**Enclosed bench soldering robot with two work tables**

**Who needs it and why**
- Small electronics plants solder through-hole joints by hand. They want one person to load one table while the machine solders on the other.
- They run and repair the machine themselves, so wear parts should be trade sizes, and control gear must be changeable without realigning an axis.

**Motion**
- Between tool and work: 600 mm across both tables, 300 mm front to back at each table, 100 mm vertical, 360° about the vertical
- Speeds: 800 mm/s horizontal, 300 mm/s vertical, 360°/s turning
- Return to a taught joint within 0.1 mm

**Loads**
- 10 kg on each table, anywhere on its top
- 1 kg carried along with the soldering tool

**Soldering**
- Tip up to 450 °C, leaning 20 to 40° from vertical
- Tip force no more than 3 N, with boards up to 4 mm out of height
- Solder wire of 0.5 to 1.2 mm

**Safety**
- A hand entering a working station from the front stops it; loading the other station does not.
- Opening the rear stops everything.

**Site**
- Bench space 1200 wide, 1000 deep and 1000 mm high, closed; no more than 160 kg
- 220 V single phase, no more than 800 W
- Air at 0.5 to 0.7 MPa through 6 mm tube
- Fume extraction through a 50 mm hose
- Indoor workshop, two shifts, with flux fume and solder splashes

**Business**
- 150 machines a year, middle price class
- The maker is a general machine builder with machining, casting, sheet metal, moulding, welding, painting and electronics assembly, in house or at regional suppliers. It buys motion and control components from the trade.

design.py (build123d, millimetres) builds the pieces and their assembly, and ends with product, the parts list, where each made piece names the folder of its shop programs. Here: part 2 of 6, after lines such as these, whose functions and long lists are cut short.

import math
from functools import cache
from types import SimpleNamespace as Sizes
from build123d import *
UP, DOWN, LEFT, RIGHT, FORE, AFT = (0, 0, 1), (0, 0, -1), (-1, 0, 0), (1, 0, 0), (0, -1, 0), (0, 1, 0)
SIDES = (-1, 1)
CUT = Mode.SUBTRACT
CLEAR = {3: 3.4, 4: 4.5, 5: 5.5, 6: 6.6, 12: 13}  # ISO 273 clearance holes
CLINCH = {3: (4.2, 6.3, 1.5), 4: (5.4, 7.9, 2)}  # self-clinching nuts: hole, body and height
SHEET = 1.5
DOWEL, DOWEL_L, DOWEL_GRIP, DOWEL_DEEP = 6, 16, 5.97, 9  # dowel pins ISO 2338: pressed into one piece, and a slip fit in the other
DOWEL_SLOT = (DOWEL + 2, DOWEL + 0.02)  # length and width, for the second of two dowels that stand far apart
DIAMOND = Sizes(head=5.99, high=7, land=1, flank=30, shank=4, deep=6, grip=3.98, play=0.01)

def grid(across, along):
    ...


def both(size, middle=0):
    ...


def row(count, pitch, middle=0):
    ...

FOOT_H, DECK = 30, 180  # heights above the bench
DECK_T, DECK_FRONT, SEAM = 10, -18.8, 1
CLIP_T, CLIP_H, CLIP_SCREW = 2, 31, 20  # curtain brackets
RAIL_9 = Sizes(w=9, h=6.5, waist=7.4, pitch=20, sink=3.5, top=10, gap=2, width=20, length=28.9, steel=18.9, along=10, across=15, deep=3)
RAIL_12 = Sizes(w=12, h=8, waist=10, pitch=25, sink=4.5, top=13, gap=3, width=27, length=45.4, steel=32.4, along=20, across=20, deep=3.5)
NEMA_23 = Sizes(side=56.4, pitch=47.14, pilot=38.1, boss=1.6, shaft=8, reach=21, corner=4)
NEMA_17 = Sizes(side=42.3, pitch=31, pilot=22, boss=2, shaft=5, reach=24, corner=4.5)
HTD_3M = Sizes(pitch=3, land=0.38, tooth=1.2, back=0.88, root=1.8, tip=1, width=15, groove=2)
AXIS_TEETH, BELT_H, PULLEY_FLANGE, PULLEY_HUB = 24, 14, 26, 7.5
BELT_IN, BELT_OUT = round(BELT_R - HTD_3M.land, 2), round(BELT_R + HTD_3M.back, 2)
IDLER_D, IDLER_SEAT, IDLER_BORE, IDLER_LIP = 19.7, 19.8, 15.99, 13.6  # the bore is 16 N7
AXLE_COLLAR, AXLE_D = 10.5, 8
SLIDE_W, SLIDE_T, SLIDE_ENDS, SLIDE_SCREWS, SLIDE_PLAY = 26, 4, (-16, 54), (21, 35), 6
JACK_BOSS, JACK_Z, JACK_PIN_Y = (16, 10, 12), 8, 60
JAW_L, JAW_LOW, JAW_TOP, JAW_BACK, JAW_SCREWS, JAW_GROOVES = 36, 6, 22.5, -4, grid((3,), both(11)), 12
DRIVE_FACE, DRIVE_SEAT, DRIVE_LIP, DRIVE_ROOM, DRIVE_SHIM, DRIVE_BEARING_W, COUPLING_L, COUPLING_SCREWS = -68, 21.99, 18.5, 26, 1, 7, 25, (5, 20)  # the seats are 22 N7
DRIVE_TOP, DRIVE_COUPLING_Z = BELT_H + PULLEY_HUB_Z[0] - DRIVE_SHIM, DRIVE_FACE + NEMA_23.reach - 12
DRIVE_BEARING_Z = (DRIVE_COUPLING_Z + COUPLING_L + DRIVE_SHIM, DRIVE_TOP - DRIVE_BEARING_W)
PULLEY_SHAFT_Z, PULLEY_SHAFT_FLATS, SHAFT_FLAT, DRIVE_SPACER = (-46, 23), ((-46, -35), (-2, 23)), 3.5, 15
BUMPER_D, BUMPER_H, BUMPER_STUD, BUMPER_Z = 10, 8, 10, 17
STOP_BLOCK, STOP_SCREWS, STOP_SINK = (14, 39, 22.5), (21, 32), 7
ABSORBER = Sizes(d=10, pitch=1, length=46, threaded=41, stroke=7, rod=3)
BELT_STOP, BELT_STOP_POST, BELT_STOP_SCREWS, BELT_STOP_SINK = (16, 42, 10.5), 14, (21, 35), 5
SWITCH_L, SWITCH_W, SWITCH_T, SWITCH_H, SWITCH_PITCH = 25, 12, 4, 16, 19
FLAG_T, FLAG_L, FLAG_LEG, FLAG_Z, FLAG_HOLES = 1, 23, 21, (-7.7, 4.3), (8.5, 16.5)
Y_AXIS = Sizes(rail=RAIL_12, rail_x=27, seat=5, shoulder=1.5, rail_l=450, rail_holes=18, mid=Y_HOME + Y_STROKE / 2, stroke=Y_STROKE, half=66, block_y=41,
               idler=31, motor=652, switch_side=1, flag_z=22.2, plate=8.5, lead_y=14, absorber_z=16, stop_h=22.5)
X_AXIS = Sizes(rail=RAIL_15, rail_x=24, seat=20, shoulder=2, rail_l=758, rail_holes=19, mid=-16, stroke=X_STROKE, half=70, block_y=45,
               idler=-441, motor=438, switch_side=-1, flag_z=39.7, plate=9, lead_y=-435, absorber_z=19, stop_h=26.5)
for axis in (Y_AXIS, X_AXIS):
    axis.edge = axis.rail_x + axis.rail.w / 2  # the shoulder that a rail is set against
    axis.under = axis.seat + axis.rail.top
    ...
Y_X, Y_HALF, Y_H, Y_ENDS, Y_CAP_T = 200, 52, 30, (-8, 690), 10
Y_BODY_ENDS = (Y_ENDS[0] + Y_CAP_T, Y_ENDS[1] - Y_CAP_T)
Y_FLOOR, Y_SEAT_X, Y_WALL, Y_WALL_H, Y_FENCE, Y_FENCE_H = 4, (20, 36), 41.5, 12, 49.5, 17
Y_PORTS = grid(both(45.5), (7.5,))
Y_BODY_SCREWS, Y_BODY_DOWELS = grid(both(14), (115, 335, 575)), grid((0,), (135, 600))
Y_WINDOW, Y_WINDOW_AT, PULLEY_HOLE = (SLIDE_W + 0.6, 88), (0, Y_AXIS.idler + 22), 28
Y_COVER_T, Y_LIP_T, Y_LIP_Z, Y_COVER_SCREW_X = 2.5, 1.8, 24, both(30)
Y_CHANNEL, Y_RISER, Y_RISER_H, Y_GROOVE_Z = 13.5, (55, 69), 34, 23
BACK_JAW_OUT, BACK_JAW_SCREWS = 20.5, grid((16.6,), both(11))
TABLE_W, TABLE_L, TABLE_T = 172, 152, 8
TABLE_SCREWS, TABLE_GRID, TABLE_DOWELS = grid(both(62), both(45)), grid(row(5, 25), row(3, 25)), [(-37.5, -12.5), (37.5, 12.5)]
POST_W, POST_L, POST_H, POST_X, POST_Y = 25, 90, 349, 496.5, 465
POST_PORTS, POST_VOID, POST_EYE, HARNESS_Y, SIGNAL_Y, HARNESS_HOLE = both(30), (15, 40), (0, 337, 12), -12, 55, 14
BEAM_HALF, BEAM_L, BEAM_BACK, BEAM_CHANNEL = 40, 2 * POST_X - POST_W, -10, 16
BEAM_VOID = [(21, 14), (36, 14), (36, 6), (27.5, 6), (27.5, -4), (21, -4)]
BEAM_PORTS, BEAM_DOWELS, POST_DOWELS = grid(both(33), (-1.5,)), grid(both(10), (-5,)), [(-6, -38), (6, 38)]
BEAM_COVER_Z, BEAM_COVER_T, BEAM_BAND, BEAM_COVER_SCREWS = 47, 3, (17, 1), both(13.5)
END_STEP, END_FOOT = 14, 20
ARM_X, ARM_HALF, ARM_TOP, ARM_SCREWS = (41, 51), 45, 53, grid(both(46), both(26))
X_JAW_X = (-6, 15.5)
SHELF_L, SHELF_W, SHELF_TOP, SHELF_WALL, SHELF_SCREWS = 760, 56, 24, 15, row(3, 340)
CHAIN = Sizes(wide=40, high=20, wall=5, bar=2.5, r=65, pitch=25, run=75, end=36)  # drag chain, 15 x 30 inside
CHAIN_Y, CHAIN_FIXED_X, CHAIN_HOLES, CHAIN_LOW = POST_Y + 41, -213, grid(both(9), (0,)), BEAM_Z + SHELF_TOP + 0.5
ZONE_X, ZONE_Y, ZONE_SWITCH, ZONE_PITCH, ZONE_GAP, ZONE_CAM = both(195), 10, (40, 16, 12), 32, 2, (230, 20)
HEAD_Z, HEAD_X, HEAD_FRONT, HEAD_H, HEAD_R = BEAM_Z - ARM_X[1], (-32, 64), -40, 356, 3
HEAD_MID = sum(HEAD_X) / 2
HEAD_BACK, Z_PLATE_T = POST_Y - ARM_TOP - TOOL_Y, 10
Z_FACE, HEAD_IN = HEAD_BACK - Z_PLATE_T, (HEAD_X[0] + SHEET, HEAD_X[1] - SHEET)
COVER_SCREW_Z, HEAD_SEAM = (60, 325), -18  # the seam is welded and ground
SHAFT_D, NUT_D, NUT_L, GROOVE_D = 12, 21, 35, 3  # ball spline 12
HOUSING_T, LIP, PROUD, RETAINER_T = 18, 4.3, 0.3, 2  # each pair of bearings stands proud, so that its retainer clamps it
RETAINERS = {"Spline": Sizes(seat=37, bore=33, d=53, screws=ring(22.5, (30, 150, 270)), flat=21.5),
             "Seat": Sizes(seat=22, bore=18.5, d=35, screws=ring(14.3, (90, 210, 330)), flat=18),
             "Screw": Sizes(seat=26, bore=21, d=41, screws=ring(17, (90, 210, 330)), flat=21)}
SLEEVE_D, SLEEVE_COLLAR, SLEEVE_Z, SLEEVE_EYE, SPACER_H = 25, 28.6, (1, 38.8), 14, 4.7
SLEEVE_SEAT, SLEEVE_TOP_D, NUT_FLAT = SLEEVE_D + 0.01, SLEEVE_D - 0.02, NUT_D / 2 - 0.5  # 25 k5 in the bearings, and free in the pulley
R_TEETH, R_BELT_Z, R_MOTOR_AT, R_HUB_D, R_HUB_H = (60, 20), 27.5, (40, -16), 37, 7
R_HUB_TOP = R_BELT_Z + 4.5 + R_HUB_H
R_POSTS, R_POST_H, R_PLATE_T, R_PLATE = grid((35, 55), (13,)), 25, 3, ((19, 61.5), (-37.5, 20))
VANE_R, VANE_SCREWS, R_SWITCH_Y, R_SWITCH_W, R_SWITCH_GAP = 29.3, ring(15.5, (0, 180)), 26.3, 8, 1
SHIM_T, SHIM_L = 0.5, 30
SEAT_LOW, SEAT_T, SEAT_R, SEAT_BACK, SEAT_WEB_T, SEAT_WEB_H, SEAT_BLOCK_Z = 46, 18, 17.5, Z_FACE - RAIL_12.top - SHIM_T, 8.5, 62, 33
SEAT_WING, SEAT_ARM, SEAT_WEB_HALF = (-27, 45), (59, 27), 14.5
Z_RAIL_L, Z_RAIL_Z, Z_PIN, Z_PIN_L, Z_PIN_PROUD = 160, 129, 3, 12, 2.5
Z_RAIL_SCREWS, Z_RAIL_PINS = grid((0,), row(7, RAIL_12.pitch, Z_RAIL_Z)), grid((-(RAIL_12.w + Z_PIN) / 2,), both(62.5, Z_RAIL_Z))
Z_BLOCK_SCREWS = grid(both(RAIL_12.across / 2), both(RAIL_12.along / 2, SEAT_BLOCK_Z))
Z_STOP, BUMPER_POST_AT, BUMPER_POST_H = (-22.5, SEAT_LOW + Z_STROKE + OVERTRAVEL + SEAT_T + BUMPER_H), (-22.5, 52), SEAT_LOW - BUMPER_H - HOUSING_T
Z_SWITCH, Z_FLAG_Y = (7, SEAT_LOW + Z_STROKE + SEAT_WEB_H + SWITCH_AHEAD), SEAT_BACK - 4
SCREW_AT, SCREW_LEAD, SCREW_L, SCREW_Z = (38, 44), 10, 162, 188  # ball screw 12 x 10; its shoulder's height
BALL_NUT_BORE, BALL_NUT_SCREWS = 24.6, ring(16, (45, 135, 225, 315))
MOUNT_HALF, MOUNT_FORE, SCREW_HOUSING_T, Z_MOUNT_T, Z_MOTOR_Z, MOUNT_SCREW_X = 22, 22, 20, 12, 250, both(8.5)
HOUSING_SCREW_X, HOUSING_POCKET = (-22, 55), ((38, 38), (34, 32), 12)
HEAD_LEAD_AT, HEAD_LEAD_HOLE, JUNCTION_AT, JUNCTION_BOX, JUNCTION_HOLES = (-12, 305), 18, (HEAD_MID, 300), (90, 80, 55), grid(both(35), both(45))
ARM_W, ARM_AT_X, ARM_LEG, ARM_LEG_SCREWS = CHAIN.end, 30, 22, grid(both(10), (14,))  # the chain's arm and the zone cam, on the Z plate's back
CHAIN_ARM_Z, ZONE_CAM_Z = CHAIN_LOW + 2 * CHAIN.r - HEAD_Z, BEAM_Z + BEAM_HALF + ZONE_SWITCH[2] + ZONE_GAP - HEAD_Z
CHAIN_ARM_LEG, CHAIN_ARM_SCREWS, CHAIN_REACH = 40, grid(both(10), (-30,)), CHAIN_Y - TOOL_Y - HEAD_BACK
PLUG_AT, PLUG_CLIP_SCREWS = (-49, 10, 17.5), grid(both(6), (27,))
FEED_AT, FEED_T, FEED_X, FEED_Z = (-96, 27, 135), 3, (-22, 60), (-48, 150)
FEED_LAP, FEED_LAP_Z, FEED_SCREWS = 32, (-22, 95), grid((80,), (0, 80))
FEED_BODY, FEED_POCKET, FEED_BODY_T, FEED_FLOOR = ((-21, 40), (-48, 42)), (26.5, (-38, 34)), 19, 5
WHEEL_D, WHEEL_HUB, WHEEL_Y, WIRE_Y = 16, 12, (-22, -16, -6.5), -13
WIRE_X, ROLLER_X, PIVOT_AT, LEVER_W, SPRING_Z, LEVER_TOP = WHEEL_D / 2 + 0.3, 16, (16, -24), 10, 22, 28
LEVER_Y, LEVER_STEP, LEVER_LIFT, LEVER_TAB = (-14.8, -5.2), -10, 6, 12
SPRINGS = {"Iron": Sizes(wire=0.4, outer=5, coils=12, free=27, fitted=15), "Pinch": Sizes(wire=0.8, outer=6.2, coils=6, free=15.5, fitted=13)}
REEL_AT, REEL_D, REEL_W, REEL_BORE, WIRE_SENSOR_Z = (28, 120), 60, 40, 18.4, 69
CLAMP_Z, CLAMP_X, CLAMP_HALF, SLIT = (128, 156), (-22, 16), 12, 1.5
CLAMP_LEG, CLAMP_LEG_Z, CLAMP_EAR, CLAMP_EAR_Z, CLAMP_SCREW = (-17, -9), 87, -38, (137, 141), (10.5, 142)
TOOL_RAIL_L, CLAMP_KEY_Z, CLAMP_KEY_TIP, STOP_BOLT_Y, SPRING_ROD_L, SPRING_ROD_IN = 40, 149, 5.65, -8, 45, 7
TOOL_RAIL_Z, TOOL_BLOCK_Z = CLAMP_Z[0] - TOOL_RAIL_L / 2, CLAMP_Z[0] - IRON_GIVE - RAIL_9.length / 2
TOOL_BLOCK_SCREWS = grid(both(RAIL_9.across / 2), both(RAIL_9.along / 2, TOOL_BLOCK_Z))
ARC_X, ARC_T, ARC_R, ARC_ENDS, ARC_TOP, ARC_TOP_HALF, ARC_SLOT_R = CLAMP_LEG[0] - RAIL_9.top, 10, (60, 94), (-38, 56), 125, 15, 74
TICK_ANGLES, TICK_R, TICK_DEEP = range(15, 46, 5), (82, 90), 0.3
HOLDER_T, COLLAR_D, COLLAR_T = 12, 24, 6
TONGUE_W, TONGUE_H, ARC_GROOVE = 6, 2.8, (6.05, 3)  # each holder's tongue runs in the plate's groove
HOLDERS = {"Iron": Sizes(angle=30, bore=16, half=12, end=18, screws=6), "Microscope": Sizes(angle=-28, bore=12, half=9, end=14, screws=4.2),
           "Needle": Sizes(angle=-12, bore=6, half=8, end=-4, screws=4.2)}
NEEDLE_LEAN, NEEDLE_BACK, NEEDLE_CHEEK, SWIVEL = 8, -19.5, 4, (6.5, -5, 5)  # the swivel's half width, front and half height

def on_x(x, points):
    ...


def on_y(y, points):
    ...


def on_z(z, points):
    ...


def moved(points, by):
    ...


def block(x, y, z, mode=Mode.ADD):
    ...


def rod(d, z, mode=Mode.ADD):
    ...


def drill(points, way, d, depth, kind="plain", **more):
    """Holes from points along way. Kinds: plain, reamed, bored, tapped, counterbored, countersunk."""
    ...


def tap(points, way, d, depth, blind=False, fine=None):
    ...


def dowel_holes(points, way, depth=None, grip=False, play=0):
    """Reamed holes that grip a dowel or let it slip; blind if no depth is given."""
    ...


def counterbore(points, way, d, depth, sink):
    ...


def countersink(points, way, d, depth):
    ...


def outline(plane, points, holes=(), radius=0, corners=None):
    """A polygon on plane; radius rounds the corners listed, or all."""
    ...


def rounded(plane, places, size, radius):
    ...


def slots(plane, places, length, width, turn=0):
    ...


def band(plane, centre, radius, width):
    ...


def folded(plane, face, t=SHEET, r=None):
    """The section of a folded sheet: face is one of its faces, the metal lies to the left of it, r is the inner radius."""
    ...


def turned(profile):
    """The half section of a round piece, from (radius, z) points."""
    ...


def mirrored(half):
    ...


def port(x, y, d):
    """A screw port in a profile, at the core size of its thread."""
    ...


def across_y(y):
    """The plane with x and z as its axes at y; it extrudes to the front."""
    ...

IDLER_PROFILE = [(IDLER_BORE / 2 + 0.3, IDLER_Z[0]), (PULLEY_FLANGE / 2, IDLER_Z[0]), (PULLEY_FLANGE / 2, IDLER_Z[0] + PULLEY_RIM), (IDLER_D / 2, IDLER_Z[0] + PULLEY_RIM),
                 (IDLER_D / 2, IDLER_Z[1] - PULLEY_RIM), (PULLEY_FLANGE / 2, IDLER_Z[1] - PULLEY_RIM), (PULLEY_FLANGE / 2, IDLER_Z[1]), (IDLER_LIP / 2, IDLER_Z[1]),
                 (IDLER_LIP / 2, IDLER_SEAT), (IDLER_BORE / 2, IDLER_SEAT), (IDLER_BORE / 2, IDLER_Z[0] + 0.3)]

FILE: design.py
def make_idler():
    with BuildPart() as idler:
        revolve(turned(IDLER_PROFILE), Axis.Z)  # seat for two bearings 688
    return idler.part


AXLE_Z = (SLIDE_T, IDLER_SEAT - 10, IDLER_SEAT - 0.1)


def make_idler_axle():
    with BuildPart() as axle:
        rod(AXLE_COLLAR, AXLE_Z[:2])
        rod(AXLE_D, AXLE_Z[1:])
        chamfer(axle.edges().group_by(Axis.Z)[-1], 0.4)
        tap([(0, 0, AXLE_Z[2])], DOWN, 4, AXLE_Z[2] - AXLE_Z[0])
    return axle.part


def make_idler_slide():
    """A set screw in its boss jacks it off a pin to tighten the belt, to 90 N a run; it is then clamped through its slots."""
    wide, long, high = JACK_BOSS
    with BuildPart() as slide:
        extrude(rounded(Plane.XY, [(0, sum(SLIDE_ENDS) / 2)], (SLIDE_W, SLIDE_ENDS[1] - SLIDE_ENDS[0]), 4), SLIDE_T)
        block(both(wide / 2), (SLIDE_ENDS[1] - long, SLIDE_ENDS[1]), (0, high))
        extrude(slots(Plane.XY, grid((0,), SLIDE_SCREWS), CLEAR[4] + SLIDE_PLAY, CLEAR[4], 90), SLIDE_T, mode=CUT)
        countersink([(0, 0, 0)], UP, 4, SLIDE_T)
        tap([(0, SLIDE_ENDS[1], JACK_Z)], FORE, 4, long)
    return slide.part


def make_drive_housing():
    """Its spigot enters the deck or the beam; the motor's screws pass through it, and a key reaches the coupling by its side."""
    half, holes, room = NEMA_23.side / 2, grid(both(NEMA_23.pitch / 2), both(NEMA_23.pitch / 2)), DRIVE_FACE + 2
    lower, upper = DRIVE_BEARING_Z
    with BuildPart() as housing:
        extrude(rounded(Plane.XY.offset(DRIVE_FACE), [(0, 0)], (2 * half, 2 * half), NEMA_23.corner), -DECK_T - DRIVE_FACE)
        rod(NEMA_23.pilot, (-DECK_T, DRIVE_TOP))
        drill([(0, 0, DRIVE_TOP)], DOWN, DRIVE_SEAT, DRIVE_BEARING_W, "bored")
        drill([(0, 0, upper)], DOWN, DRIVE_LIP, upper - lower - DRIVE_BEARING_W)
        drill([(0, 0, DRIVE_FACE)], UP, NEMA_23.pilot + 0.1, room - DRIVE_FACE, "bored")  # NEMA 23 pilot
        drill([(0, 0, room)], UP, DRIVE_ROOM, lower - room)
        drill([(0, 0, lower)], UP, DRIVE_SEAT, DRIVE_BEARING_W, "bored")
        for z, way in ((DRIVE_FACE, UP), (-DECK_T, DOWN)):
            drill(on_z(z, holes), way, CLEAR[4], (-DECK_T - DRIVE_FACE) / 2)
        drill([(0, half, DRIVE_COUPLING_Z + z) for z in COUPLING_SCREWS], FORE, 6, half - DRIVE_ROOM / 2 + 1)
    return housing.part


def make_pulley_shaft():
    with BuildPart() as shaft:
        rod(NEMA_23.shaft, PULLEY_SHAFT_Z)
        chamfer(shaft.edges().filter_by(GeomType.CIRCLE), 0.3)
        for z in PULLEY_SHAFT_FLATS:
            block(both(NEMA_23.shaft), (SHAFT_FLAT, NEMA_23.shaft), z, CUT)
    return shaft.part


def belt_stop(a):
    """Holds a shock absorber, set flush with its face, end on to the carriage, which comes from -y. In a Y slide the cover rests on it."""
    wide, long, foot = BELT_STOP
    with BuildPart() as stop:
        block(both(wide / 2), (0, long), (0, foot))
        block(both(wide / 2), (0, BELT_STOP_POST), (0, a.stop_h))
        counterbore(on_z(foot, grid((0,), BELT_STOP_SCREWS)), DOWN, 5, foot, BELT_STOP_SINK)
        tap([(0, 0, a.absorber_z)], AFT, ABSORBER.d, BELT_STOP_POST, fine=ABSORBER.pitch)
    return stop.part


def make_y_stop_block():
    return belt_stop(Y_AXIS)


def make_x_stop_block():
    return belt_stop(X_AXIS)


def make_belt_jaw():
    """Takes six teeth of each end of the HTD 3M belt."""
    with BuildPart() as jaw:
        block((JAW_BACK, BELT_IN), both(JAW_L / 2 + HTD_3M.pitch / 2), (JAW_LOW, JAW_TOP))
        with Locations(*[(BELT_IN, y, BELT_H) for y in row(JAW_GROOVES, HTD_3M.pitch)]):
            Box(2 * (HTD_3M.tooth + 0.1), HTD_3M.groove, 2 * JAW_TOP, mode=CUT)
        tap(on_z(JAW_TOP, JAW_SCREWS), DOWN, 4, JAW_TOP - JAW_LOW)
    return jaw.part


def make_home_flag():
    with BuildPart() as flag:
        extrude(folded(Plane.XY.offset(FLAG_Z[0]), [(FLAG_LEG, 0), (-FLAG_T / 2, 0), (-FLAG_T / 2, -FLAG_L)], FLAG_T), FLAG_Z[1] - FLAG_Z[0], dir=UP)
        drill([(x, 0, 0) for x in FLAG_HOLES], FORE, CLEAR[3], FLAG_T)
    return flag.part


# ================================================================ Y slides
def y_body_section(stock=0):
    """stock is left on the rails' seats and shoulders."""
    a, (inner, outer) = Y_AXIS, Y_SEAT_X
    half = [(Y_HALF, 0), (Y_HALF, Y_FENCE_H), (Y_FENCE, Y_FENCE_H), (Y_FENCE, Y_WALL_H), (Y_WALL, Y_WALL_H), (Y_WALL, Y_FLOOR),
            (outer, Y_FLOOR), (outer, a.seat + a.shoulder), (a.edge - stock, a.seat + a.shoulder), (a.edge - stock, a.seat + stock), (inner, a.seat + stock), (inner, Y_FLOOR)]
    return mirrored(half), [port(x, z, 4) for x, z in Y_PORTS]


def make_y_body():
    """The front dowel places it. The rear one stands in a slot, cut with the rails' shoulders, and only sets its direction."""
    with BuildPart() as body:
        extrude(outline(across_y(Y_BODY_ENDS[0]), *y_body_section()), Y_BODY_ENDS[1] - Y_BODY_ENDS[0], dir=AFT)
        extrude(rounded(Plane.XY, [Y_WINDOW_AT], Y_WINDOW, 3.5), Y_FLOOR, mode=CUT)
        drill([(0, Y_AXIS.motor, Y_FLOOR)], DOWN, PULLEY_HOLE, Y_FLOOR)
        drill([(Y_AXIS.switch[0], Y_AXIS.lead_y, Y_AXIS.seat)], DOWN, 9, Y_AXIS.seat)
        tap(on_z(Y_AXIS.seat, Y_AXIS.rail_screws + Y_AXIS.switch_screws), DOWN, 3, Y_AXIS.seat)
        tap(on_z(Y_AXIS.seat, Y_AXIS.stop_screws), DOWN, 5, Y_AXIS.seat)
        dowel_holes(on_z(Y_FLOOR, Y_BODY_DOWELS[:1]), DOWN, Y_FLOOR)
        extrude(slots(Plane.XY, Y_BODY_DOWELS[1:], *DOWEL_SLOT, 90), Y_FLOOR, mode=CUT)
        countersink(on_z(Y_FLOOR, Y_BODY_SCREWS), DOWN, 4, Y_FLOOR)
        for y, way in zip(Y_BODY_ENDS, (AFT, FORE)):
            tap(on_y(y, Y_PORTS), way, 4, 12, blind=True)
    return body.part


def make_y_end_cap():
    shoulder, neck, top = Y_LIP_Z - 0.3, Y_HALF - Y_LIP_T - 0.3, Y_H - Y_COVER_T
    with BuildPart() as cap:
        extrude(outline(across_y(0), mirrored([(Y_HALF, 0), (Y_HALF, shoulder), (neck, shoulder), (neck, top)])), Y_CAP_T, dir=AFT)
        counterbore(on_y(0, Y_PORTS), AFT, 4, Y_CAP_T, 4.2)
        tap(on_z(top, grid(Y_COVER_SCREW_X, (Y_CAP_T / 2,))), DOWN, 3, 8, blind=True)
    return cap.part


Y_COVER_SECTION = mirrored([(Y_HALF - Y_LIP_T, Y_H - Y_COVER_T), (Y_HALF - Y_LIP_T, Y_LIP_Z), (Y_HALF, Y_LIP_Z), (Y_HALF, Y_H - 0.6), (Y_HALF - 0.6, Y_H)])
Y_COVER_SCREWS = grid(Y_COVER_SCREW_X, (Y_ENDS[0] + Y_CAP_T / 2, Y_ENDS[1] - Y_CAP_T / 2))


def make_y_cover():
    with BuildPart() as cover:
        extrude(outline(across_y(Y_ENDS[0]), Y_COVER_SECTION), Y_ENDS[1] - Y_ENDS[0], dir=AFT)
        countersink(on_z(Y_H, Y_COVER_SCREWS), DOWN, 3, Y_COVER_T)
    return cover.part


BLOCK_SINK = 3.5


def make_y_carriage():
    """The cover passes between its risers, with its lips in the two grooves."""
    a = Y_AXIS
    half = [(Y_CHANNEL, JAW_TOP), (Y_CHANNEL, a.under), (Y_RISER[1], a.under), (Y_RISER[1], Y_RISER_H), (Y_RISER[0], Y_RISER_H), (Y_RISER[0], Y_GROOVE_Z),
            (Y_RISER[0] - 6, Y_GROOVE_Z), (Y_RISER[0] - 6, a.over)]
    with BuildPart() as carriage:
        extrude(outline(Plane.XZ, mirrored(half)), a.half, both=True)
        counterbore(on_z(a.over, a.block_screws + BACK_JAW_SCREWS), DOWN, 3, a.plate, BLOCK_SINK)
        countersink(on_z(a.over, JAW_SCREWS), DOWN, 4, a.over - JAW_TOP)
        tap(on_z(Y_RISER_H, TABLE_SCREWS), DOWN, 5, Y_RISER_H - a.under)
        tap(a.flag_screws, AFT, 3, 6, blind=True)
    return carriage.part


def make_y_back_jaw():  # keeps the belt's teeth in the jaw
    with BuildPart() as jaw:
        block((BELT_OUT, BACK_JAW_OUT), both(JAW_L / 2), (JAW_LOW, Y_AXIS.under))
        tap(on_z(Y_AXIS.under, BACK_JAW_SCREWS), DOWN, 3, Y_AXIS.under - JAW_LOW)
    return jaw.part


def make_table():
    with BuildPart() as table:
        extrude(rounded(Plane.XY, [(0, 0)], (TABLE_W, TABLE_L), 2), TABLE_T)
        countersink(on_z(TABLE_T, TABLE_SCREWS), DOWN, 5, TABLE_T)
        tap(on_z(TABLE_T, TABLE_GRID), DOWN, 5, TABLE_T)  # fixture grid, M5 at 25
        drill(on_z(TABLE_T, TABLE_DOWELS), DOWN, 6, TABLE_T, "reamed")  # for dowels ISO 2338, 6
    return table.part


# ================================================================ bridge
def oblong(w, h):
    return [(-w / 2, -h / 2), (w / 2, -h / 2), (w / 2, h / 2), (-w / 2, h / 2)]


POST_SECTION = oblong(POST_W, POST_L), [oblong(*POST_VOID), *(port(0, y, 6) for y in POST_PORTS)]


def make_bridge_post():
    with BuildPart() as post:
        extrude(outline(Plane.XY, *POST_SECTION), POST_H, dir=UP)
        for z, way in ((0, UP), (POST_H, DOWN)):
            tap(on_z(z, grid((0,), POST_PORTS)), way, 6, 17, blind=True)
            dowel_holes(on_z(z, POST_DOWELS), way, grip=True)
        drill([(POST_W / 2, *POST_EYE[:2])], LEFT, POST_EYE[2], (POST_W - POST_VOID[0]) / 2)  # to draw the harness up
    return post.part


END_BEAM_SCREWS, END_BEAM_DOWELS = ([(-z, BEAM_HALF + x) for x, z in some] for some in (BEAM_PORTS, BEAM_DOWELS))


def make_beam_end_block():
    """A round dowel places the beam's end, and a diamond pin above it keeps the beam from turning."""
    with BuildPart() as end:
        extrude(outline(Plane.YZ, [(-BEAM_COVER_Z, 0), (POST_L / 2, 0), (POST_L / 2, END_FOOT), (END_STEP, END_FOOT), (END_STEP, 2 * BEAM_HALF), (-BEAM_COVER_Z, 2 * BEAM_HALF)],
                        radius=8, corners=(3,)), POST_W / 2, both=True)
        drill(on_x(POST_W / 2, END_BEAM_SCREWS), LEFT, CLEAR[6], POST_W)
        dowel_holes(on_x(POST_W / 2, END_BEAM_DOWELS[:1]), LEFT, POST_W, grip=True)
        drill(on_x(POST_W / 2, END_BEAM_DOWELS[1:]), LEFT, DIAMOND.grip, POST_W, "reamed")
        dowel_holes(on_z(0, POST_DOWELS), UP)
        drill([(0, POST_PORTS[1], END_FOOT)], DOWN, CLEAR[6], END_FOOT)
        for z, way in ((0, UP), (2 * BEAM_HALF, DOWN)):
            drill([(0, POST_PORTS[0], z)], way, CLEAR[6], BEAM_HALF)
        drill([(0, HARNESS_Y, 2 * BEAM_HALF)], DOWN, HARNESS_HOLE, 2 * BEAM_HALF)
        tap(on_y(-BEAM_COVER_Z, grid((0,), [BEAM_HALF + z for z in BEAM_COVER_SCREWS])), AFT, 4, 8, blind=True)
    return end.part


def beam_section(stock=0):  # stock is left on the rails' seats and shoulders
    a = X_AXIS
    half = [(BEAM_HALF, BEAM_BACK), (BEAM_HALF, a.seat + a.shoulder), (a.edge - stock, a.seat + a.shoulder), (a.edge - stock, a.seat + stock), (BEAM_CHANNEL, a.seat + stock), (BEAM_CHANNEL, 0)]
    return mirrored(half), [[(side * x, z) for x, z in BEAM_VOID] for side in SIDES] + [port(x, z, 6) for x, z in BEAM_PORTS]


ZONE_SCREW_X = [screw for x in ZONE_X for screw in both(ZONE_PITCH / 2, x + ARM_AT_X)]


def make_beam():
    a, face, back = X_AXIS, X_AXIS.seat - BEAM_VOID[0][1], BEAM_VOID[-1][1] - BEAM_BACK
    with BuildPart() as beam:
        extrude(outline(Plane.XZ, *beam_section()), BEAM_L / 2, both=True)
        drill([(0, a.motor, a.seat)], DOWN, NEMA_23.pilot + 0.1, a.seat - BEAM_BACK, "bored")  # for the drive housing's spigot
        drill([(a.switch[0], a.lead_y, a.seat)], DOWN, 9, a.seat - BEAM_BACK)
        tap(on_z(a.seat, a.rail_screws + a.switch_screws), DOWN, 3, face)
        tap(on_z(a.seat, a.stop_screws), DOWN, 5, face)
        tap([(BEAM_HALF, -x, ZONE_Y) for x in ZONE_SCREW_X], LEFT, 3, BEAM_HALF - BEAM_VOID[1][0])
        tap(on_z(0, a.slide_screws), DOWN, 4, -BEAM_BACK)
        dowel_holes([(*a.pin, 0)], DOWN, -BEAM_BACK, grip=True)
        tap(on_z(BEAM_BACK, a.motor_screws), UP, 4, back)
        tap(on_z(BEAM_BACK, grid((0,), SHELF_SCREWS)), UP, 4, -BEAM_BACK)
        for y, way in zip(both(BEAM_L / 2), (AFT, FORE)):
            tap(on_y(y, BEAM_PORTS), way, 6, 17, blind=True)
            dowel_holes(on_y(y, BEAM_DOWELS[:1]), way)
            dowel_holes(on_y(y, BEAM_DOWELS[1:]), way, play=DIAMOND.play)
    return beam.part


BEAM_COVER_L = BEAM_L + 2 * POST_W
BEAM_COVER_SECTION = mirrored([(BEAM_HALF, 0), (BEAM_HALF, BEAM_COVER_T), (BEAM_BAND[0] + BEAM_BAND[1], BEAM_COVER_T), (BEAM_BAND[0], BEAM_COVER_T + BEAM_BAND[1])])


def make_beam_cover():
    """It slides out from behind the head, through a side window."""
    with BuildPart() as cover:
        extrude(outline(Plane.XZ, BEAM_COVER_SECTION), BEAM_COVER_L / 2, both=True)
        drill(on_z(0, grid(BEAM_COVER_SCREWS, both(POST_X))), UP, CLEAR[4], BEAM_COVER_T + BEAM_BAND[1])
    return cover.part


X_BLOCK_SINK = 4.5


def make_x_carriage():  # its two arms reach round the beam's cover
    a = X_AXIS
    quarter = [(BEAM_HALF + 1, a.half), (BEAM_HALF + 1, ARM_HALF), (ARM_X[1], ARM_HALF)]
    with BuildPart() as carriage:
        extrude(outline(Plane.XY.offset(a.under), mirrored(quarter + [(x, -y) for x, y in quarter[::-1]]), radius=5.5, corners=(1, 4, 7, 10)), a.plate, dir=UP)
        for side in SIDES:
            block([side * x for x in ARM_X], both(ARM_HALF), (a.over, ARM_TOP))
        counterbore(on_z(a.over, a.block_screws), DOWN, 3, a.plate, X_BLOCK_SINK)
        counterbore(on_z(a.over, JAW_SCREWS), DOWN, 4, a.plate, 4.2)
        drill(on_z(ARM_TOP, ARM_SCREWS), DOWN, CLEAR[4], ARM_TOP - a.under)
        tap(a.flag_screws, AFT, 3, 6, blind=True)
    return carriage.part


def make_x_back_jaw():  # carries the toothed jaw and backs the belt
    with BuildPart() as jaw:
        extrude(outline(Plane.XZ, [(X_JAW_X[0], JAW_TOP), (BELT_OUT, JAW_TOP), (BELT_OUT, JAW_LOW), (X_JAW_X[1], JAW_LOW), (X_JAW_X[1], X_AXIS.under), (X_JAW_X[0], X_AXIS.under)]),
                JAW_L / 2, both=True)
        drill(on_z(JAW_TOP, JAW_SCREWS), UP, CLEAR[4], X_AXIS.under - JAW_TOP)
    return jaw.part


SHELF_CHAIN_HOLES = moved(CHAIN_HOLES, (CHAIN_FIXED_X, CHAIN_Y - POST_Y + BEAM_BACK))


def make_chain_shelf():  # the drag chain lies in it behind the beam
    with BuildPart() as shelf:
        extrude(folded(Plane.YZ, [(SHELF_W, SHELF_TOP + SHELF_WALL), (SHELF_W, SHELF_TOP), (0, SHELF_TOP), (0, -10)]), SHELF_L / 2, both=True)
        drill(on_y(0, grid(SHELF_SCREWS, (0,))), AFT, CLEAR[4], SHEET)
        drill(on_z(SHELF_TOP, SHELF_CHAIN_HOLES), DOWN, CLINCH[4][0], SHEET)
        extrude(slots(Plane.XY.offset(SHELF_TOP), grid(both(30, -290), (14, 46)), 8, 3), -SHEET, mode=CUT)  # for cable ties
    return shelf.part


# ================================================================ head
Z_PLATE_SINKS = ([(x, HOUSING_T / 2) for x in HOUSING_SCREW_X]
                 + grid([SCREW_AT[0] + x for x in MOUNT_SCREW_X], (SCREW_Z - LIP + SCREW_HOUSING_T / 2, Z_MOTOR_Z - Z_MOUNT_T / 2)))
Z_ARM_SCREWS = [(HEAD_MID + y, ARM_X[1] + x) for x, y in ARM_SCREWS]
Z_SWITCH_SCREWS = grid(Z_SWITCH[:1], both(SWITCH_PITCH / 2, Z_SWITCH[1]))
Z_STOP_SCREWS = moved(grid((0,), STOP_SCREWS), Z_STOP)
Z_FEED_SCREWS = moved(FEED_SCREWS, FEED_AT[::2])
Z_CHAIN_SCREWS, Z_CAM_SCREWS = moved(CHAIN_ARM_SCREWS, (ARM_AT_X, CHAIN_ARM_Z)), moved(ARM_LEG_SCREWS, (ARM_AT_X, ZONE_CAM_Z))
JUNCTION_SCREWS = moved(JUNCTION_HOLES, JUNCTION_AT)


def make_z_plate():  # its origin lies on its front face
    with BuildPart() as plate:
        block(HEAD_IN, (0, Z_PLATE_T), (0, HEAD_H - 2 * SHEET))
        countersink(on_y(Z_PLATE_T, Z_PLATE_SINKS), FORE, 5, Z_PLATE_T)
        tap(on_y(Z_PLATE_T, Z_RAIL_SCREWS + Z_SWITCH_SCREWS + JUNCTION_SCREWS), FORE, 3, Z_PLATE_T)
        tap(on_y(Z_PLATE_T, Z_ARM_SCREWS + Z_STOP_SCREWS + Z_FEED_SCREWS + Z_CHAIN_SCREWS + Z_CAM_SCREWS), FORE, 4, Z_PLATE_T)
        drill(on_y(Z_PLATE_T, Z_RAIL_PINS), FORE, Z_PIN - 0.02, Z_PLATE_T, "reamed")  # grip the two pins that the rail is set against
        drill(on_y(Z_PLATE_T, [HEAD_LEAD_AT]), FORE, HEAD_LEAD_HOLE, Z_PLATE_T)
        for x, way in zip(HEAD_IN, (RIGHT, LEFT)):
            tap(on_x(x, grid((Z_PLATE_T / 2,), COVER_SCREW_Z)), way, 3, 6, blind=True)
    return plate.part


def make_stop_block():  # holds Z's upper bumper end on to the seat, which comes from -y
    wide, long, high = STOP_BLOCK
    with BuildPart() as stop:
        block(both(wide / 2), (0, long), (0, high))
        counterbore(on_z(high, grid((0,), STOP_SCREWS)), DOWN, 4, high, STOP_SINK)
        tap([(0, 0, BUMPER_Z)], AFT, 4, BUMPER_STUD + 1, blind=True)
    return stop.part


def bearing_seat(name, top, depth, at=(0, 0)):
    """A bore for a pair of bearings with a lip under it, and the threads for its retainer."""
    r = RETAINERS[name]
    drill([(*at, top)], DOWN, r.seat, depth, "bored")
    drill([(*at, top - depth)], DOWN, r.bore, LIP)
    tap(on_z(top, moved(r.screws, at)), DOWN, 3, 7, blind=True)


R_SWITCH_SCREWS = grid(both(SWITCH_PITCH / 2), (R_SWITCH_Y,))


def make_spline_housing():
    """The head's floor."""
    at, size, depth = HOUSING_POCKET
    with BuildPart() as housing:
        extrude(outline(Plane.XY, [(HEAD_IN[0] + 0.3, HEAD_FRONT + SHEET + 0.3), (HEAD_IN[1] - 0.3, HEAD_FRONT + SHEET + 0.3), (HEAD_IN[1] - 0.3, Z_FACE), (HEAD_IN[0] + 0.3, Z_FACE)],
                        radius=HEAD_R, corners=(0, 1)), HOUSING_T, dir=UP)
        extrude(rounded(Plane.XY.offset(HOUSING_T), [at], size, 6), -depth, mode=CUT)
        bearing_seat("Spline", HOUSING_T, HOUSING_T - LIP)  # two bearings 6805
        tap(on_z(HOUSING_T, R_SWITCH_SCREWS), DOWN, 3, 7, blind=True)
        tap(on_z(HOUSING_T, R_POSTS + [BUMPER_POST_AT]), DOWN, 4, 9, blind=True)
        tap(on_y(Z_FACE, grid(HOUSING_SCREW_X, (HOUSING_T / 2,))), FORE, 5, 11, blind=True)
    return housing.part


def retainer(name):
    r = RETAINERS[name]
    with BuildPart() as plate:
        rod(r.d, (0, RETAINER_T))
        block(both(r.d), (r.flat, r.d), (0, RETAINER_T), CUT)
        drill([(0, 0, 0)], UP, r.bore, RETAINER_T)
        drill(on_z(0, r.screws), UP, 3.2, RETAINER_T)
    return plate.part


def make_spline_retainer():
    return retainer("Spline")


def make_seat_retainer():
    return retainer("Seat")


def make_screw_retainer():
    return retainer("Screw")


R_SET_SCREW_Z = R_HUB_TOP - R_HUB_H / 2

def make_spline_sleeve():  # carries the ball spline's nut in its bearings
    with BuildPart() as sleeve:
        rod(SLEEVE_COLLAR, (SLEEVE_Z[0], LIP))
        rod(SLEEVE_SEAT, (LIP, HOUSING_T))
        rod(SLEEVE_TOP_D, (HOUSING_T, SLEEVE_Z[1]))
        chamfer(sleeve.edges().group_by(Axis.Z)[-1], 0.5)
        rod(NUT_D, (R_HUB_TOP - NUT_L, SLEEVE_Z[1]), CUT)  # 21 H7
        rod(SLEEVE_EYE, SLEEVE_Z, CUT)
        drill([(0, SLEEVE_D / 2, R_SET_SCREW_Z)], FORE, 4.2, 3)  # the pulley's set screw reaches the nut's flat through it
    return sleeve.part


def make_spline_spacer():
    with BuildPart() as spacer:
        rod(SLEEVE_COLLAR, (0, SPACER_H))
        rod(SLEEVE_D + 0.1, (0, SPACER_H), CUT)
    return spacer.part


def make_r_vane():
    """Its wide half covers the switch from -180 to 0 degrees, so that homing always turns toward 0. It also holds the spline nut down."""
    with BuildPart() as vane:
        rod(2 * VANE_R, (0, FLAG_T))
        block((0, VANE_R), both(VANE_R), (0, FLAG_T), CUT)
        rod(R_HUB_D + 3, (0, FLAG_T))
        drill([(0, 0, 0)], UP, SLEEVE_EYE, FLAG_T)
        drill(on_z(0, VANE_SCREWS), UP, CLEAR[3], FLAG_T)
    return vane.part


NEMA_17_HOLES = grid(both(NEMA_17.pitch / 2), both(NEMA_17.pitch / 2))


def make_r_motor_plate():  # slides on its slots to tighten the belt
    with BuildPart() as plate:
        extrude(rounded(Plane.XY, [[sum(span) / 2 for span in R_PLATE]], [span[1] - span[0] for span in R_PLATE], 4), R_PLATE_T)
        drill([(*R_MOTOR_AT, 0)], UP, NEMA_17.pilot + 0.5, R_PLATE_T)  # NEMA 17
        drill(on_z(0, moved(NEMA_17_HOLES, R_MOTOR_AT)), UP, CLEAR[3], R_PLATE_T)
        extrude(slots(Plane.XY, R_POSTS, CLEAR[4] + 2, CLEAR[4]), R_PLATE_T, mode=CUT)
    return plate.part


Z_FLAG_SCREWS = [(Z_SWITCH[0] - x, Z_FLAG_Y, SEAT_WEB_H) for x in FLAG_HOLES]


def make_lifting_seat():
    with BuildPart() as seat:
        extrude(outline(Plane.XY, [(SEAT_R, 0), (SEAT_R, SEAT_ARM[1]), SEAT_ARM, (SEAT_ARM[0], SEAT_BACK), (SEAT_WING[0], SEAT_BACK), SEAT_WING, (-SEAT_R, SEAT_WING[1]), (-SEAT_R, 0)],
                        radius=7.5, corners=(1, 6)), SEAT_T, dir=UP)
        rod(2 * SEAT_R, (0, SEAT_T))
        block(both(SEAT_WEB_HALF), (SEAT_BACK - SEAT_WEB_T, SEAT_BACK), (SEAT_T, SEAT_WEB_H))
        bearing_seat("Seat", SEAT_T, SEAT_T - LIP)  # two bearings 608
        drill([(*SCREW_AT, SEAT_T)], DOWN, BALL_NUT_BORE, SEAT_T, "bored")  # ball nut 1210, with a body of 24
        tap(on_z(0, moved(BALL_NUT_SCREWS, SCREW_AT)), UP, 4, 8, blind=True)
        drill(on_y(SEAT_BACK, Z_BLOCK_SCREWS), FORE, CLEAR[3], SEAT_WEB_T)
        tap(Z_FLAG_SCREWS, DOWN, 3, 6, blind=True)
    return seat.part


def make_seat_shim():
    with BuildPart() as shim:
        extrude(rounded(Plane.XY, [(0, 0)], (RAIL_12.width, SHIM_L), 1), SHIM_T)
        drill(on_z(0, grid(both(RAIL_12.across / 2), both(RAIL_12.along / 2))), UP, CLEAR[3], SHIM_T)
    return shim.part


MOUNT_BACK = Z_FACE - SCREW_AT[1]


def make_screw_housing():
    with BuildPart() as housing:
        block(both(MOUNT_HALF), (-MOUNT_FORE, MOUNT_BACK), (0, SCREW_HOUSING_T))
        bearing_seat("Screw", SCREW_HOUSING_T, SCREW_HOUSING_T - LIP)  # two angular contact bearings 7000
        tap(on_y(MOUNT_BACK, grid(MOUNT_SCREW_X, (SCREW_HOUSING_T / 2,))), FORE, 5, 11, blind=True)
    return housing.part


def make_z_motor_mount():
    with BuildPart() as mount:
        block(both(MOUNT_HALF), (-MOUNT_FORE, MOUNT_BACK), (-Z_MOUNT_T, 0))
        drill([(0, 0, 0)], DOWN, NEMA_17.pilot + 0.1, Z_MOUNT_T, "bored")  # NEMA 17 pilot
        drill(on_z(0, NEMA_17_HOLES), DOWN, CLEAR[3], Z_MOUNT_T)
        tap(on_y(MOUNT_BACK, grid(MOUNT_SCREW_X, (-Z_MOUNT_T / 2,))), FORE, 5, 7, blind=True)
    return mount.part


PLUG_CLIP_HOLES = moved(PLUG_CLIP_SCREWS, PLUG_AT[1:])


COVER_SCREWS = grid((Z_FACE + Z_PLATE_T / 2,), COVER_SCREW_Z)


def make_head_cover():
    """The front and the left side."""
    with BuildPart() as cover:
        extrude(folded(Plane.XY, [(HEAD_X[0], HEAD_BACK), (HEAD_X[0], HEAD_FRONT), (HEAD_X[1], HEAD_FRONT), (HEAD_X[1], HEAD_SEAM)], r=HEAD_R), HEAD_H - SHEET, dir=UP)
        drill(on_x(HEAD_X[0], COVER_SCREWS), RIGHT, CLEAR[3], SHEET)
        drill(on_x(HEAD_X[0], PLUG_CLIP_HOLES), RIGHT, CLINCH[3][0], SHEET)
    return cover.part


def make_head_cap():
    """The top and the right side."""
    (left, right), top = HEAD_X, Plane.XY.offset(HEAD_H - SHEET)
    relief = right - 3 * SHEET, HEAD_SEAM - SHEET
    with BuildPart() as cap:
        extrude(outline(top, [(left, HEAD_FRONT), (right, HEAD_FRONT), (right, relief[1]), relief, (relief[0], HEAD_BACK), (left, HEAD_BACK)], radius=HEAD_R + SHEET, corners=(0, 1)), SHEET, dir=UP)
        extrude(folded(across_y(HEAD_BACK), [(right, 0), (right, HEAD_H), (relief[0], HEAD_H)]), HEAD_BACK - HEAD_SEAM, dir=FORE)
        extrude(slots(top, grid((HEAD_MID,), row(7, 12, 20)), 60, 4), SHEET, mode=CUT)  # lets the motors' heat out
        drill(on_x(right, COVER_SCREWS), LEFT, CLEAR[3], SHEET)
    return cap.part


def make_plug_bracket():
    """Holds the iron's socket beside the cover; its origin lies on the socket's axis."""
    wall = HEAD_X[0] - PLUG_AT[0]
    with BuildPart() as bracket:
        extrude(folded(Plane.XZ, [(-10, 0), (wall, 0), (wall, 33)], CLIP_T), 11, both=True)
        drill([(0, 0, 0)], UP, 12.2, CLIP_T)  # M12 panel socket
        drill(on_x(wall, PLUG_CLIP_SCREWS), LEFT, CLEAR[3], CLIP_T)
    return bracket.part


ARM_CHAIN_HOLES = moved(CHAIN_HOLES, (0, CHAIN_REACH))


def make_chain_arm():  # takes the drag chain's moving end along
    with BuildPart() as arm:
        extrude(folded(Plane.YZ, [(CHAIN_REACH + CHAIN.wide / 2, 0), (0, 0), (0, -CHAIN_ARM_LEG)], CLIP_T), ARM_W / 2, both=True)
        drill(on_y(0, CHAIN_ARM_SCREWS), AFT, CLEAR[4], CLIP_T)
        drill(on_z(0, ARM_CHAIN_HOLES), DOWN, CLINCH[4][0], CLIP_T)
    return arm.part


def make_zone_cam():
    (length, width), reach = ZONE_CAM, ARM_TOP - ZONE_Y
    with BuildPart() as cam:
        extrude(folded(Plane.YZ, [(0, ARM_LEG), (0, 0), (reach, 0)], CLIP_T), ARM_W / 2, both=True)
        extrude(rounded(Plane.XY, [(0, reach)], (length, width), 3), CLIP_T)
        drill(on_y(0, ARM_LEG_SCREWS), AFT, CLEAR[4], CLIP_T)
    return cam.part


# ================================================================ wire feeder
WIRE_SENSOR_SCREWS = grid((WIRE_X,), both(SWITCH_PITCH / 2, WIRE_SENSOR_Z))
FEED_BACK = HEAD_BACK - FEED_AT[1]


def make_feeder_bracket():
    with BuildPart() as bracket:
        extrude(folded(Plane.XY.offset(FEED_LAP_Z[0]), [(FEED_X[0], 0), (FEED_X[1], 0), (FEED_X[1], FEED_BACK), (FEED_X[1] + FEED_LAP, FEED_BACK)], FEED_T), FEED_LAP_Z[1] - FEED_LAP_Z[0], dir=UP)
        block((FEED_X[0], FEED_BODY[0][1]), (0, FEED_T), FEED_Z)
        drill([(0, 0, 0)], AFT, NEMA_17.pilot + 0.5, FEED_T)  # NEMA 17
        drill(on_y(0, NEMA_17_HOLES), AFT, CLEAR[3], FEED_T)
        drill(on_y(0, [REEL_AT]), AFT, CLEAR[6], FEED_T)
        tap(on_y(0, WIRE_SENSOR_SCREWS), AFT, 3, FEED_T)
        drill(on_y(FEED_BACK, FEED_SCREWS), AFT, CLEAR[4], FEED_T)
    return bracket.part


def make_feeder_body():
    (x0, x1), (z0, z1) = FEED_BODY
    pocket = [(FEED_BODY[0][0] - 8, FEED_POCKET[0]), FEED_POCKET[1]]
    with BuildPart() as body:
        block((x0, x1), (-FEED_BODY_T, 0), (z0, z1))
        extrude(rounded(across_y(-FEED_FLOOR), [[sum(span) / 2 for span in pocket]], [span[1] - span[0] for span in pocket], 5.5), FEED_BODY_T, mode=CUT)
        drill([(0, -FEED_FLOOR, 0)], AFT, 9, FEED_FLOOR)
        countersink(on_y(-FEED_FLOOR, NEMA_17_HOLES), AFT, 3, FEED_FLOOR)
        tap(on_y(-FEED_FLOOR, [PIVOT_AT]), AFT, 3, FEED_FLOOR)
        tap([(WIRE_X, WIRE_Y, z1)], DOWN, 5, z1 - FEED_POCKET[1][1])  # wire inlet
        tap([(WIRE_X, WIRE_Y, z0)], UP, 5, FEED_POCKET[1][0] - z0)  # wire outlet
        tap([(x1, sum(LEVER_Y) / 2, SPRING_Z)], LEFT, 8, x1 - FEED_POCKET[0])  # the spring's adjuster
    return body.part


WHEEL_SCREW_Y = sum(WHEEL_Y[:2]) / 2


def make_feed_wheel():  # its rim is knurled; z runs to the front
    with BuildPart() as wheel:
        rod(WHEEL_D, (-WHEEL_Y[2], -WHEEL_Y[1]))
        rod(WHEEL_HUB, (-WHEEL_Y[1], -WHEEL_Y[0]))
        chamfer(wheel.edges().group_by(Axis.Z)[-1], 0.4)
        rod(NEMA_17.shaft, (0, -WHEEL_Y[0]), CUT)
        tap([(0, WHEEL_HUB / 2, -WHEEL_SCREW_Y)], FORE, 3, WHEEL_HUB / 2 - 1)
    return wheel.part


def make_pinch_lever():
    x = both(LEVER_W / 2, ROLLER_X)
    with BuildPart() as lever:
        block(x, LEVER_Y, (PIVOT_AT[1] - LEVER_W / 2, LEVER_TOP))
        block(x, (LEVER_Y[0], LEVER_STEP), both(10), CUT)
        block(x, (-FEED_BODY_T - LEVER_TAB, LEVER_Y[0]), (LEVER_TOP - LEVER_TAB, LEVER_TOP))  # a finger pushes this tab to free the wire
        drill(on_y(LEVER_Y[0], [PIVOT_AT]), AFT, 4.1, LEVER_Y[1] - LEVER_Y[0], "reamed")
        tap([(ROLLER_X, LEVER_STEP, 0)], AFT, 5, LEVER_Y[1] - LEVER_STEP)
        drill([(x[1], sum(LEVER_Y) / 2, SPRING_Z)], LEFT, 6.6, 2, "flat")  # spring seat
    return lever.part


REEL_AXLE_D, REEL_AXLE_L = 18, REEL_W + 2


def make_reel_axle():
    with BuildPart() as axle:
        rod(REEL_AXLE_D, (0, REEL_AXLE_L))
        chamfer(axle.edges().filter_by(GeomType.CIRCLE), 0.5)
        for z, way in ((0, UP), (REEL_AXLE_L, DOWN)):
            tap([(0, 0, z)], way, 6, 12, blind=True)
    return axle.part


# ================================================================ tool
ARC_MID = ARC_X - ARC_T / 2
TOOL_RAIL_SCREWS = grid((0,), both(RAIL_9.pitch / 2, TOOL_RAIL_Z))


def split_clamp(end, half, z, screw_at, screw):
    """A slit from the bore to the end, and the screw that draws it shut."""
    block((0, end), both(SLIT / 2), z, CUT)
    drill([(screw_at[0], -half, screw_at[1])], AFT, CLEAR[screw], half)
    tap([(screw_at[0], half, screw_at[1])], FORE, screw, half)


def make_shaft_clamp():
    with BuildPart() as clamp:
        block(CLAMP_X, both(CLAMP_HALF), CLAMP_Z)
        block(CLAMP_LEG, both(CLAMP_HALF), (CLAMP_LEG_Z, CLAMP_Z[0]))
        block((CLAMP_EAR, CLAMP_X[0]), both(CLAMP_HALF), CLAMP_EAR_Z)
        drill([(0, 0, CLAMP_Z[1])], DOWN, SHAFT_D, CLAMP_Z[1] - CLAMP_Z[0], "reamed")  # 12 H7
        split_clamp(CLAMP_X[1], CLAMP_HALF, CLAMP_Z, CLAMP_SCREW, 4)
        tap([(0, CLAMP_HALF, CLAMP_KEY_Z)], FORE, 3, CLAMP_HALF - SHAFT_D / 2 + 0.5)  # a set screw keys it to the shaft's groove
        for y, d in ((STOP_BOLT_Y, 4), (0, 3)):
            drill([(ARC_MID, y, CLAMP_EAR_Z[1])], DOWN, CLEAR[d], CLAMP_EAR_Z[1] - CLAMP_EAR_Z[0])
        tap(on_x(CLAMP_LEG[0], TOOL_RAIL_SCREWS), RIGHT, 3, CLAMP_LEG[1] - CLAMP_LEG[0])
    return clamp.part


def polar(radius, angle):
    """A point so far from the tip, leaning to the rear by angle."""
    return radius * math.sin(math.radians(angle)), radius * math.cos(math.radians(angle))


ARC_SINK = 4.5
TICKS = [(polar(TICK_R[0], a), polar(TICK_R[1] - 3 * (a % 10 > 0), a)) for a in TICK_ANGLES]


def make_angle_plate():
    """Iron, needle and microscope slide in its groove, about the tip; the iron leans from 15 to 45 degrees."""
    with BuildPart() as plate:
        with BuildSketch(Plane.YZ.offset(ARC_X - ARC_T)) as shape:
            with BuildLine():
                ThreePointArc(polar(ARC_R[0], ARC_ENDS[0]), polar(ARC_R[0], 0), polar(ARC_R[0], ARC_ENDS[1]))
                Polyline(polar(ARC_R[0], ARC_ENDS[1]), polar(ARC_R[1], ARC_ENDS[1]), polar(ARC_R[1] + 12, ARC_ENDS[1] - 16), (ARC_TOP_HALF, ARC_TOP), (-ARC_TOP_HALF, ARC_TOP),
                         polar(ARC_R[1], ARC_ENDS[0]), polar(ARC_R[0], ARC_ENDS[0]))
            make_face()
            fillet(shape.vertices(), 3)
            with BuildLine(mode=Mode.PRIVATE) as path:
                ThreePointArc(polar(ARC_SLOT_R, ARC_ENDS[0] + 6), polar(ARC_SLOT_R, 0), polar(ARC_SLOT_R, ARC_ENDS[1] - 6))
            SlotArc(path.edge(), CLEAR[4], mode=CUT)
        extrude(amount=ARC_T, dir=RIGHT)
        extrude(band(Plane.YZ.offset(ARC_X), (0, 0), ARC_SLOT_R, ARC_GROOVE[0]), ARC_GROOVE[1], dir=LEFT, mode=CUT)
        for (y0, z0), (y1, z1) in TICKS:  # a tick each 5 degrees of the iron's lean
            with Locations(Plane((ARC_X - ARC_T, y0, z0), RIGHT, (0, y1 - y0, z1 - z0))):
                Cylinder(TICK_DEEP, math.dist((y0, z0), (y1, z1)), align=(Align.CENTER, Align.CENTER, Align.MIN), mode=CUT)
        counterbore(on_x(ARC_X - ARC_T, TOOL_BLOCK_SCREWS), RIGHT, 3, ARC_T, ARC_SINK)
        tap([(ARC_MID, 0, ARC_TOP)], DOWN, 3, SPRING_ROD_IN + 1, blind=True)
        tap([(ARC_MID, STOP_BOLT_Y, ARC_TOP)], DOWN, 3, 5.5, blind=True)
    return plate.part


NEEDLE_X = -ARC_SLOT_R * math.tan(math.radians(NEEDLE_LEAN))


def holder_screws(h):
    return grid(both(h.screws), (round(math.sqrt(ARC_SLOT_R**2 - h.screws**2) - ARC_SLOT_R, 1),))


def holder(name):
    """Its origin lies on the slot's circle, and z points away from the tip."""
    h, z, tongue = HOLDERS[name], both(HOLDER_T / 2), ARC_X - TONGUE_H
    y = (-h.half, h.half + NEEDLE_CHEEK * (name == "Needle"))
    with BuildPart() as bar:
        block((tongue, ARC_X), y, z)
        extrude(band(Plane.YZ.offset(ARC_X), (0, -ARC_SLOT_R), ARC_SLOT_R, TONGUE_W), TONGUE_H, dir=LEFT, mode=Mode.INTERSECT)
        block((ARC_X, h.end), y, z)
        if name == "Needle":
            block((NEEDLE_BACK, h.end), both(h.half), z, CUT)
            tap(on_x(tongue, holder_screws(h)), RIGHT, 4, NEEDLE_BACK - tongue)
            drill([(NEEDLE_X, h.half, 0)], AFT, CLEAR[4], NEEDLE_CHEEK)
        else:
            tap(on_x(tongue, holder_screws(h)), RIGHT, 4, 10, blind=True)
            drill([(0, 0, z[1])], DOWN, h.bore, HOLDER_T, "reamed")
            split_clamp(h.end, h.half, z, (h.end - 4.5, 0), 3)
    return bar.part


def make_needle_swivel():  # turns on its screw against the holder's cheek, to aim the wire across the tip
    h, (half, front, high) = HOLDERS["Needle"], SWIVEL
    with BuildPart() as swivel:
        block(both(half), (front, h.half), both(high))
        drill([(0, 0, high)], DOWN, h.bore + 0.1, 2 * high)
        tap([(0, h.half, 0)], FORE, 4, h.half - 2)
        tap([(half, 0, 0)], LEFT, 3, half - 2.5)
    return swivel.part


def make_iron_collar():  # stays on the iron and seats on the holder, so that the tip comes back to its place
    bore = HOLDERS["Iron"].bore + 0.1
    with BuildPart() as collar:
        rod(COLLAR_D, (0, COLLAR_T))
        rod(bore, (0, COLLAR_T), CUT)
        tap([(COLLAR_D / 2, 0, COLLAR_T / 2)], LEFT, 3, (COLLAR_D - bore) / 2 + 0.5)
    return collar.part


def spring(name):
    s = SPRINGS[name]
    with BuildPart() as coil:
        rod(s.outer, (0, s.fitted))
        rod(s.outer - 2 * s.wire, (0, s.fitted), CUT)
    return coil.part


def make_iron_spring():
    return spring("Iron")


def make_pinch_spring():
    return spring("Pinch")


def make_iron_holder():
    return holder("Iron")


def make_microscope_holder():
    return holder("Microscope")


def make_needle_holder():
    return holder("Needle")


# ================================================================ standard parts
HEADS = {"ISO4762": {3: (5.5, 3, 2.5), 4: (7, 4, 3), 5: (8.5, 5, 4), 6: (10, 6, 5)},
         "ISO7380": {3: (5.7, 1.65, 2), 4: (7.6, 2.2, 2.5), 5: (9.5, 2.75, 3), 6: (10.5, 3.3, 4)},
         "ISO10642": {3: (6.72, 1.86, 2), 4: (8.96, 2.48, 2.5), 5: (11.2, 3.1, 3)},
         "ISO4026": {3: (3, 2.4, 1.5), 4: (4, 3, 2), 8: (8, 5, 4)}}  # diameter, height, key


def hexagon(flats, z, mode=Mode.ADD):
    with BuildSketch(Plane.XY.offset(min(z))) as shape:
        RegularPolygon(flats / 2, 6, major_radius=False)
    extrude(shape.sketch, max(z) - min(z), dir=UP, mode=mode)


@cache
def make_screw(size):
    kind, thread = size.split()
    d, length = map(int, thread[1:].split("x"))
    head, high, key = HEADS[kind][d]
    r, tip = d / 2, 0.12 * d
    top = {"ISO4762": [(r, 0), (head / 2, 0), (head / 2, 0.9 * high), (0.45 * head, high), (0, high)],
           "ISO7380": [(r, 0), (head / 2, 0), (head / 2, 0.15 * high), (0.44 * head, 0.45 * high), (0.35 * head, 0.78 * high), (0.23 * head, high), (0, high)],
           "ISO10642": [(r, -high), (head / 2, 0), (0, 0)],
           "ISO4026": [(r, 0), (0, 0)]}[kind]
    with BuildPart() as screw:
        revolve(turned([(0, -length), (r - tip, -length), (r, tip - length), *top]), Axis.Z)
        hexagon(key, (top[-1][1] - 0.6 * high, top[-1][1]), CUT)
    return screw.part


def make_nut(d, flats, high):
    with BuildPart() as nut:
        hexagon(flats, (0, high))
        edge = 0.08 * flats
        revolve(turned([(d / 2, 0), (flats / 2 - 0.05, 0), (flats / 2 + edge, edge * 0.6), (flats / 2 + edge, high - edge * 0.6), (flats / 2 - 0.05, high), (d / 2, high)]), Axis.Z, mode=Mode.INTERSECT)
    return nut.part


def make_lock_nut(d, flats, high, over):
    with BuildPart() as nut:
        add(make_nut(d, flats, high))
        revolve(turned([(d / 2, high), (0.47 * flats, high), (0.4 * flats, over), (d / 2, over)]), Axis.Z)
    return nut.part


def make_round(*steps, bore=None):
    """A plain round part: steps of (diameter, from, to), and a bore likewise."""
    with BuildPart() as part:
        for d, *z in steps:
            rod(d, z)
        if bore:
            rod(bore[0], bore[1:], CUT)
    return part.part


def make_ring(bore, d, high):
    return make_round((d, 0, high), bore=(bore, 0, high))


def make_dowel(d, length):
    with BuildPart() as pin:
        rod(d, (0, length))
        chamfer(pin.edges().filter_by(GeomType.CIRCLE), 0.1 * d)
    return pin.part


def make_diamond_pin():
    """Its head stands on z = 0 and bears on two lands, along x; it is pressed in with y toward the round dowel."""
    p, slope = DIAMOND, math.tan(math.radians(DIAMOND.flank))
    tip = (p.head + p.land / slope) / 2
    with BuildPart() as pin:
        rod(p.head, (0, p.high))
        chamfer(pin.edges().group_by(Axis.Z)[-1], 0.1 * DOWEL)
        extrude(outline(Plane.XY, [(tip, 0), (0, tip * slope), (-tip, 0), (0, -tip * slope)]), p.high, dir=UP, mode=Mode.INTERSECT)
        rod(p.shank, (-p.deep, 0))
        chamfer(pin.edges().group_by(Axis.Z)[0], 0.1 * p.shank)
    return pin.part


def make_threaded_rod(d, length):
    with BuildPart() as bar:
        rod(d, (-length, 0))
        chamfer(bar.edges().group_by(Axis.Z)[0], 0.12 * d)
    return bar.part


def make_knob():
    return make_round((12, 0, 12), (26, 12, 22), bore=(5, 0, 9))


def make_clinch_nut(d):
    hole, body, high = CLINCH[d]
    return make_round((hole, -0.9, 0), (body, 0, high), bore=(d, -0.9, high))


BEARINGS = {"688": (8, 10.6, 16, 5), "608": (8, 12.5, 22, 7), "6805": (25, 28.8, 37, 7), "7000": (10, 16.4, 26, 8), "625": (5, 8.5, 16, 5)}  # bore, inner ring, outside, width


def make_inner_ring(name):
    bore, inner, _, width = BEARINGS[name]
    return make_ring(bore, inner, width)


def make_outer_ring(name, groove=0):
    _, inner, d, width = BEARINGS[name]
    with BuildPart() as race:
        rod(d, (0, width))
        chamfer(race.edges().filter_by(GeomType.CIRCLE), 0.3)
        rod(inner + 0.6, (0, width), CUT)
        if groove:
            revolve(turned([(d / 2 - groove, width / 2 - 0.6), (d, width / 2 - 0.6), (d, width / 2 + 0.6), (d / 2 - groove, width / 2 + 0.6)]), Axis.Z, mode=CUT)
    return race.part


def make_shoulder_screw(length):
    with BuildPart() as screw:
        rod(3, (-4.5, 0))
        rod(4, (0, length))
        rod(7, (length, length + 3))
        hexagon(2, (length + 1, length + 3), CUT)
    return screw.part


def make_hex_post(high):
    with BuildPart() as post:
        hexagon(7, (0, high))
        rod(4, (-8, 0))
        rod(4, (high - 11, high), CUT)
    return post.part


def make_foot():
    with BuildPart() as foot:
        revolve(turned([(0, -FOOT_H), (25, -FOOT_H), (25, 6 - FOOT_H), (10, -16), (7, -14), (0, -14)]), Axis.Z)
        hexagon(17, (-14, -8))
        rod(12, (-8, 22))
    return foot.part
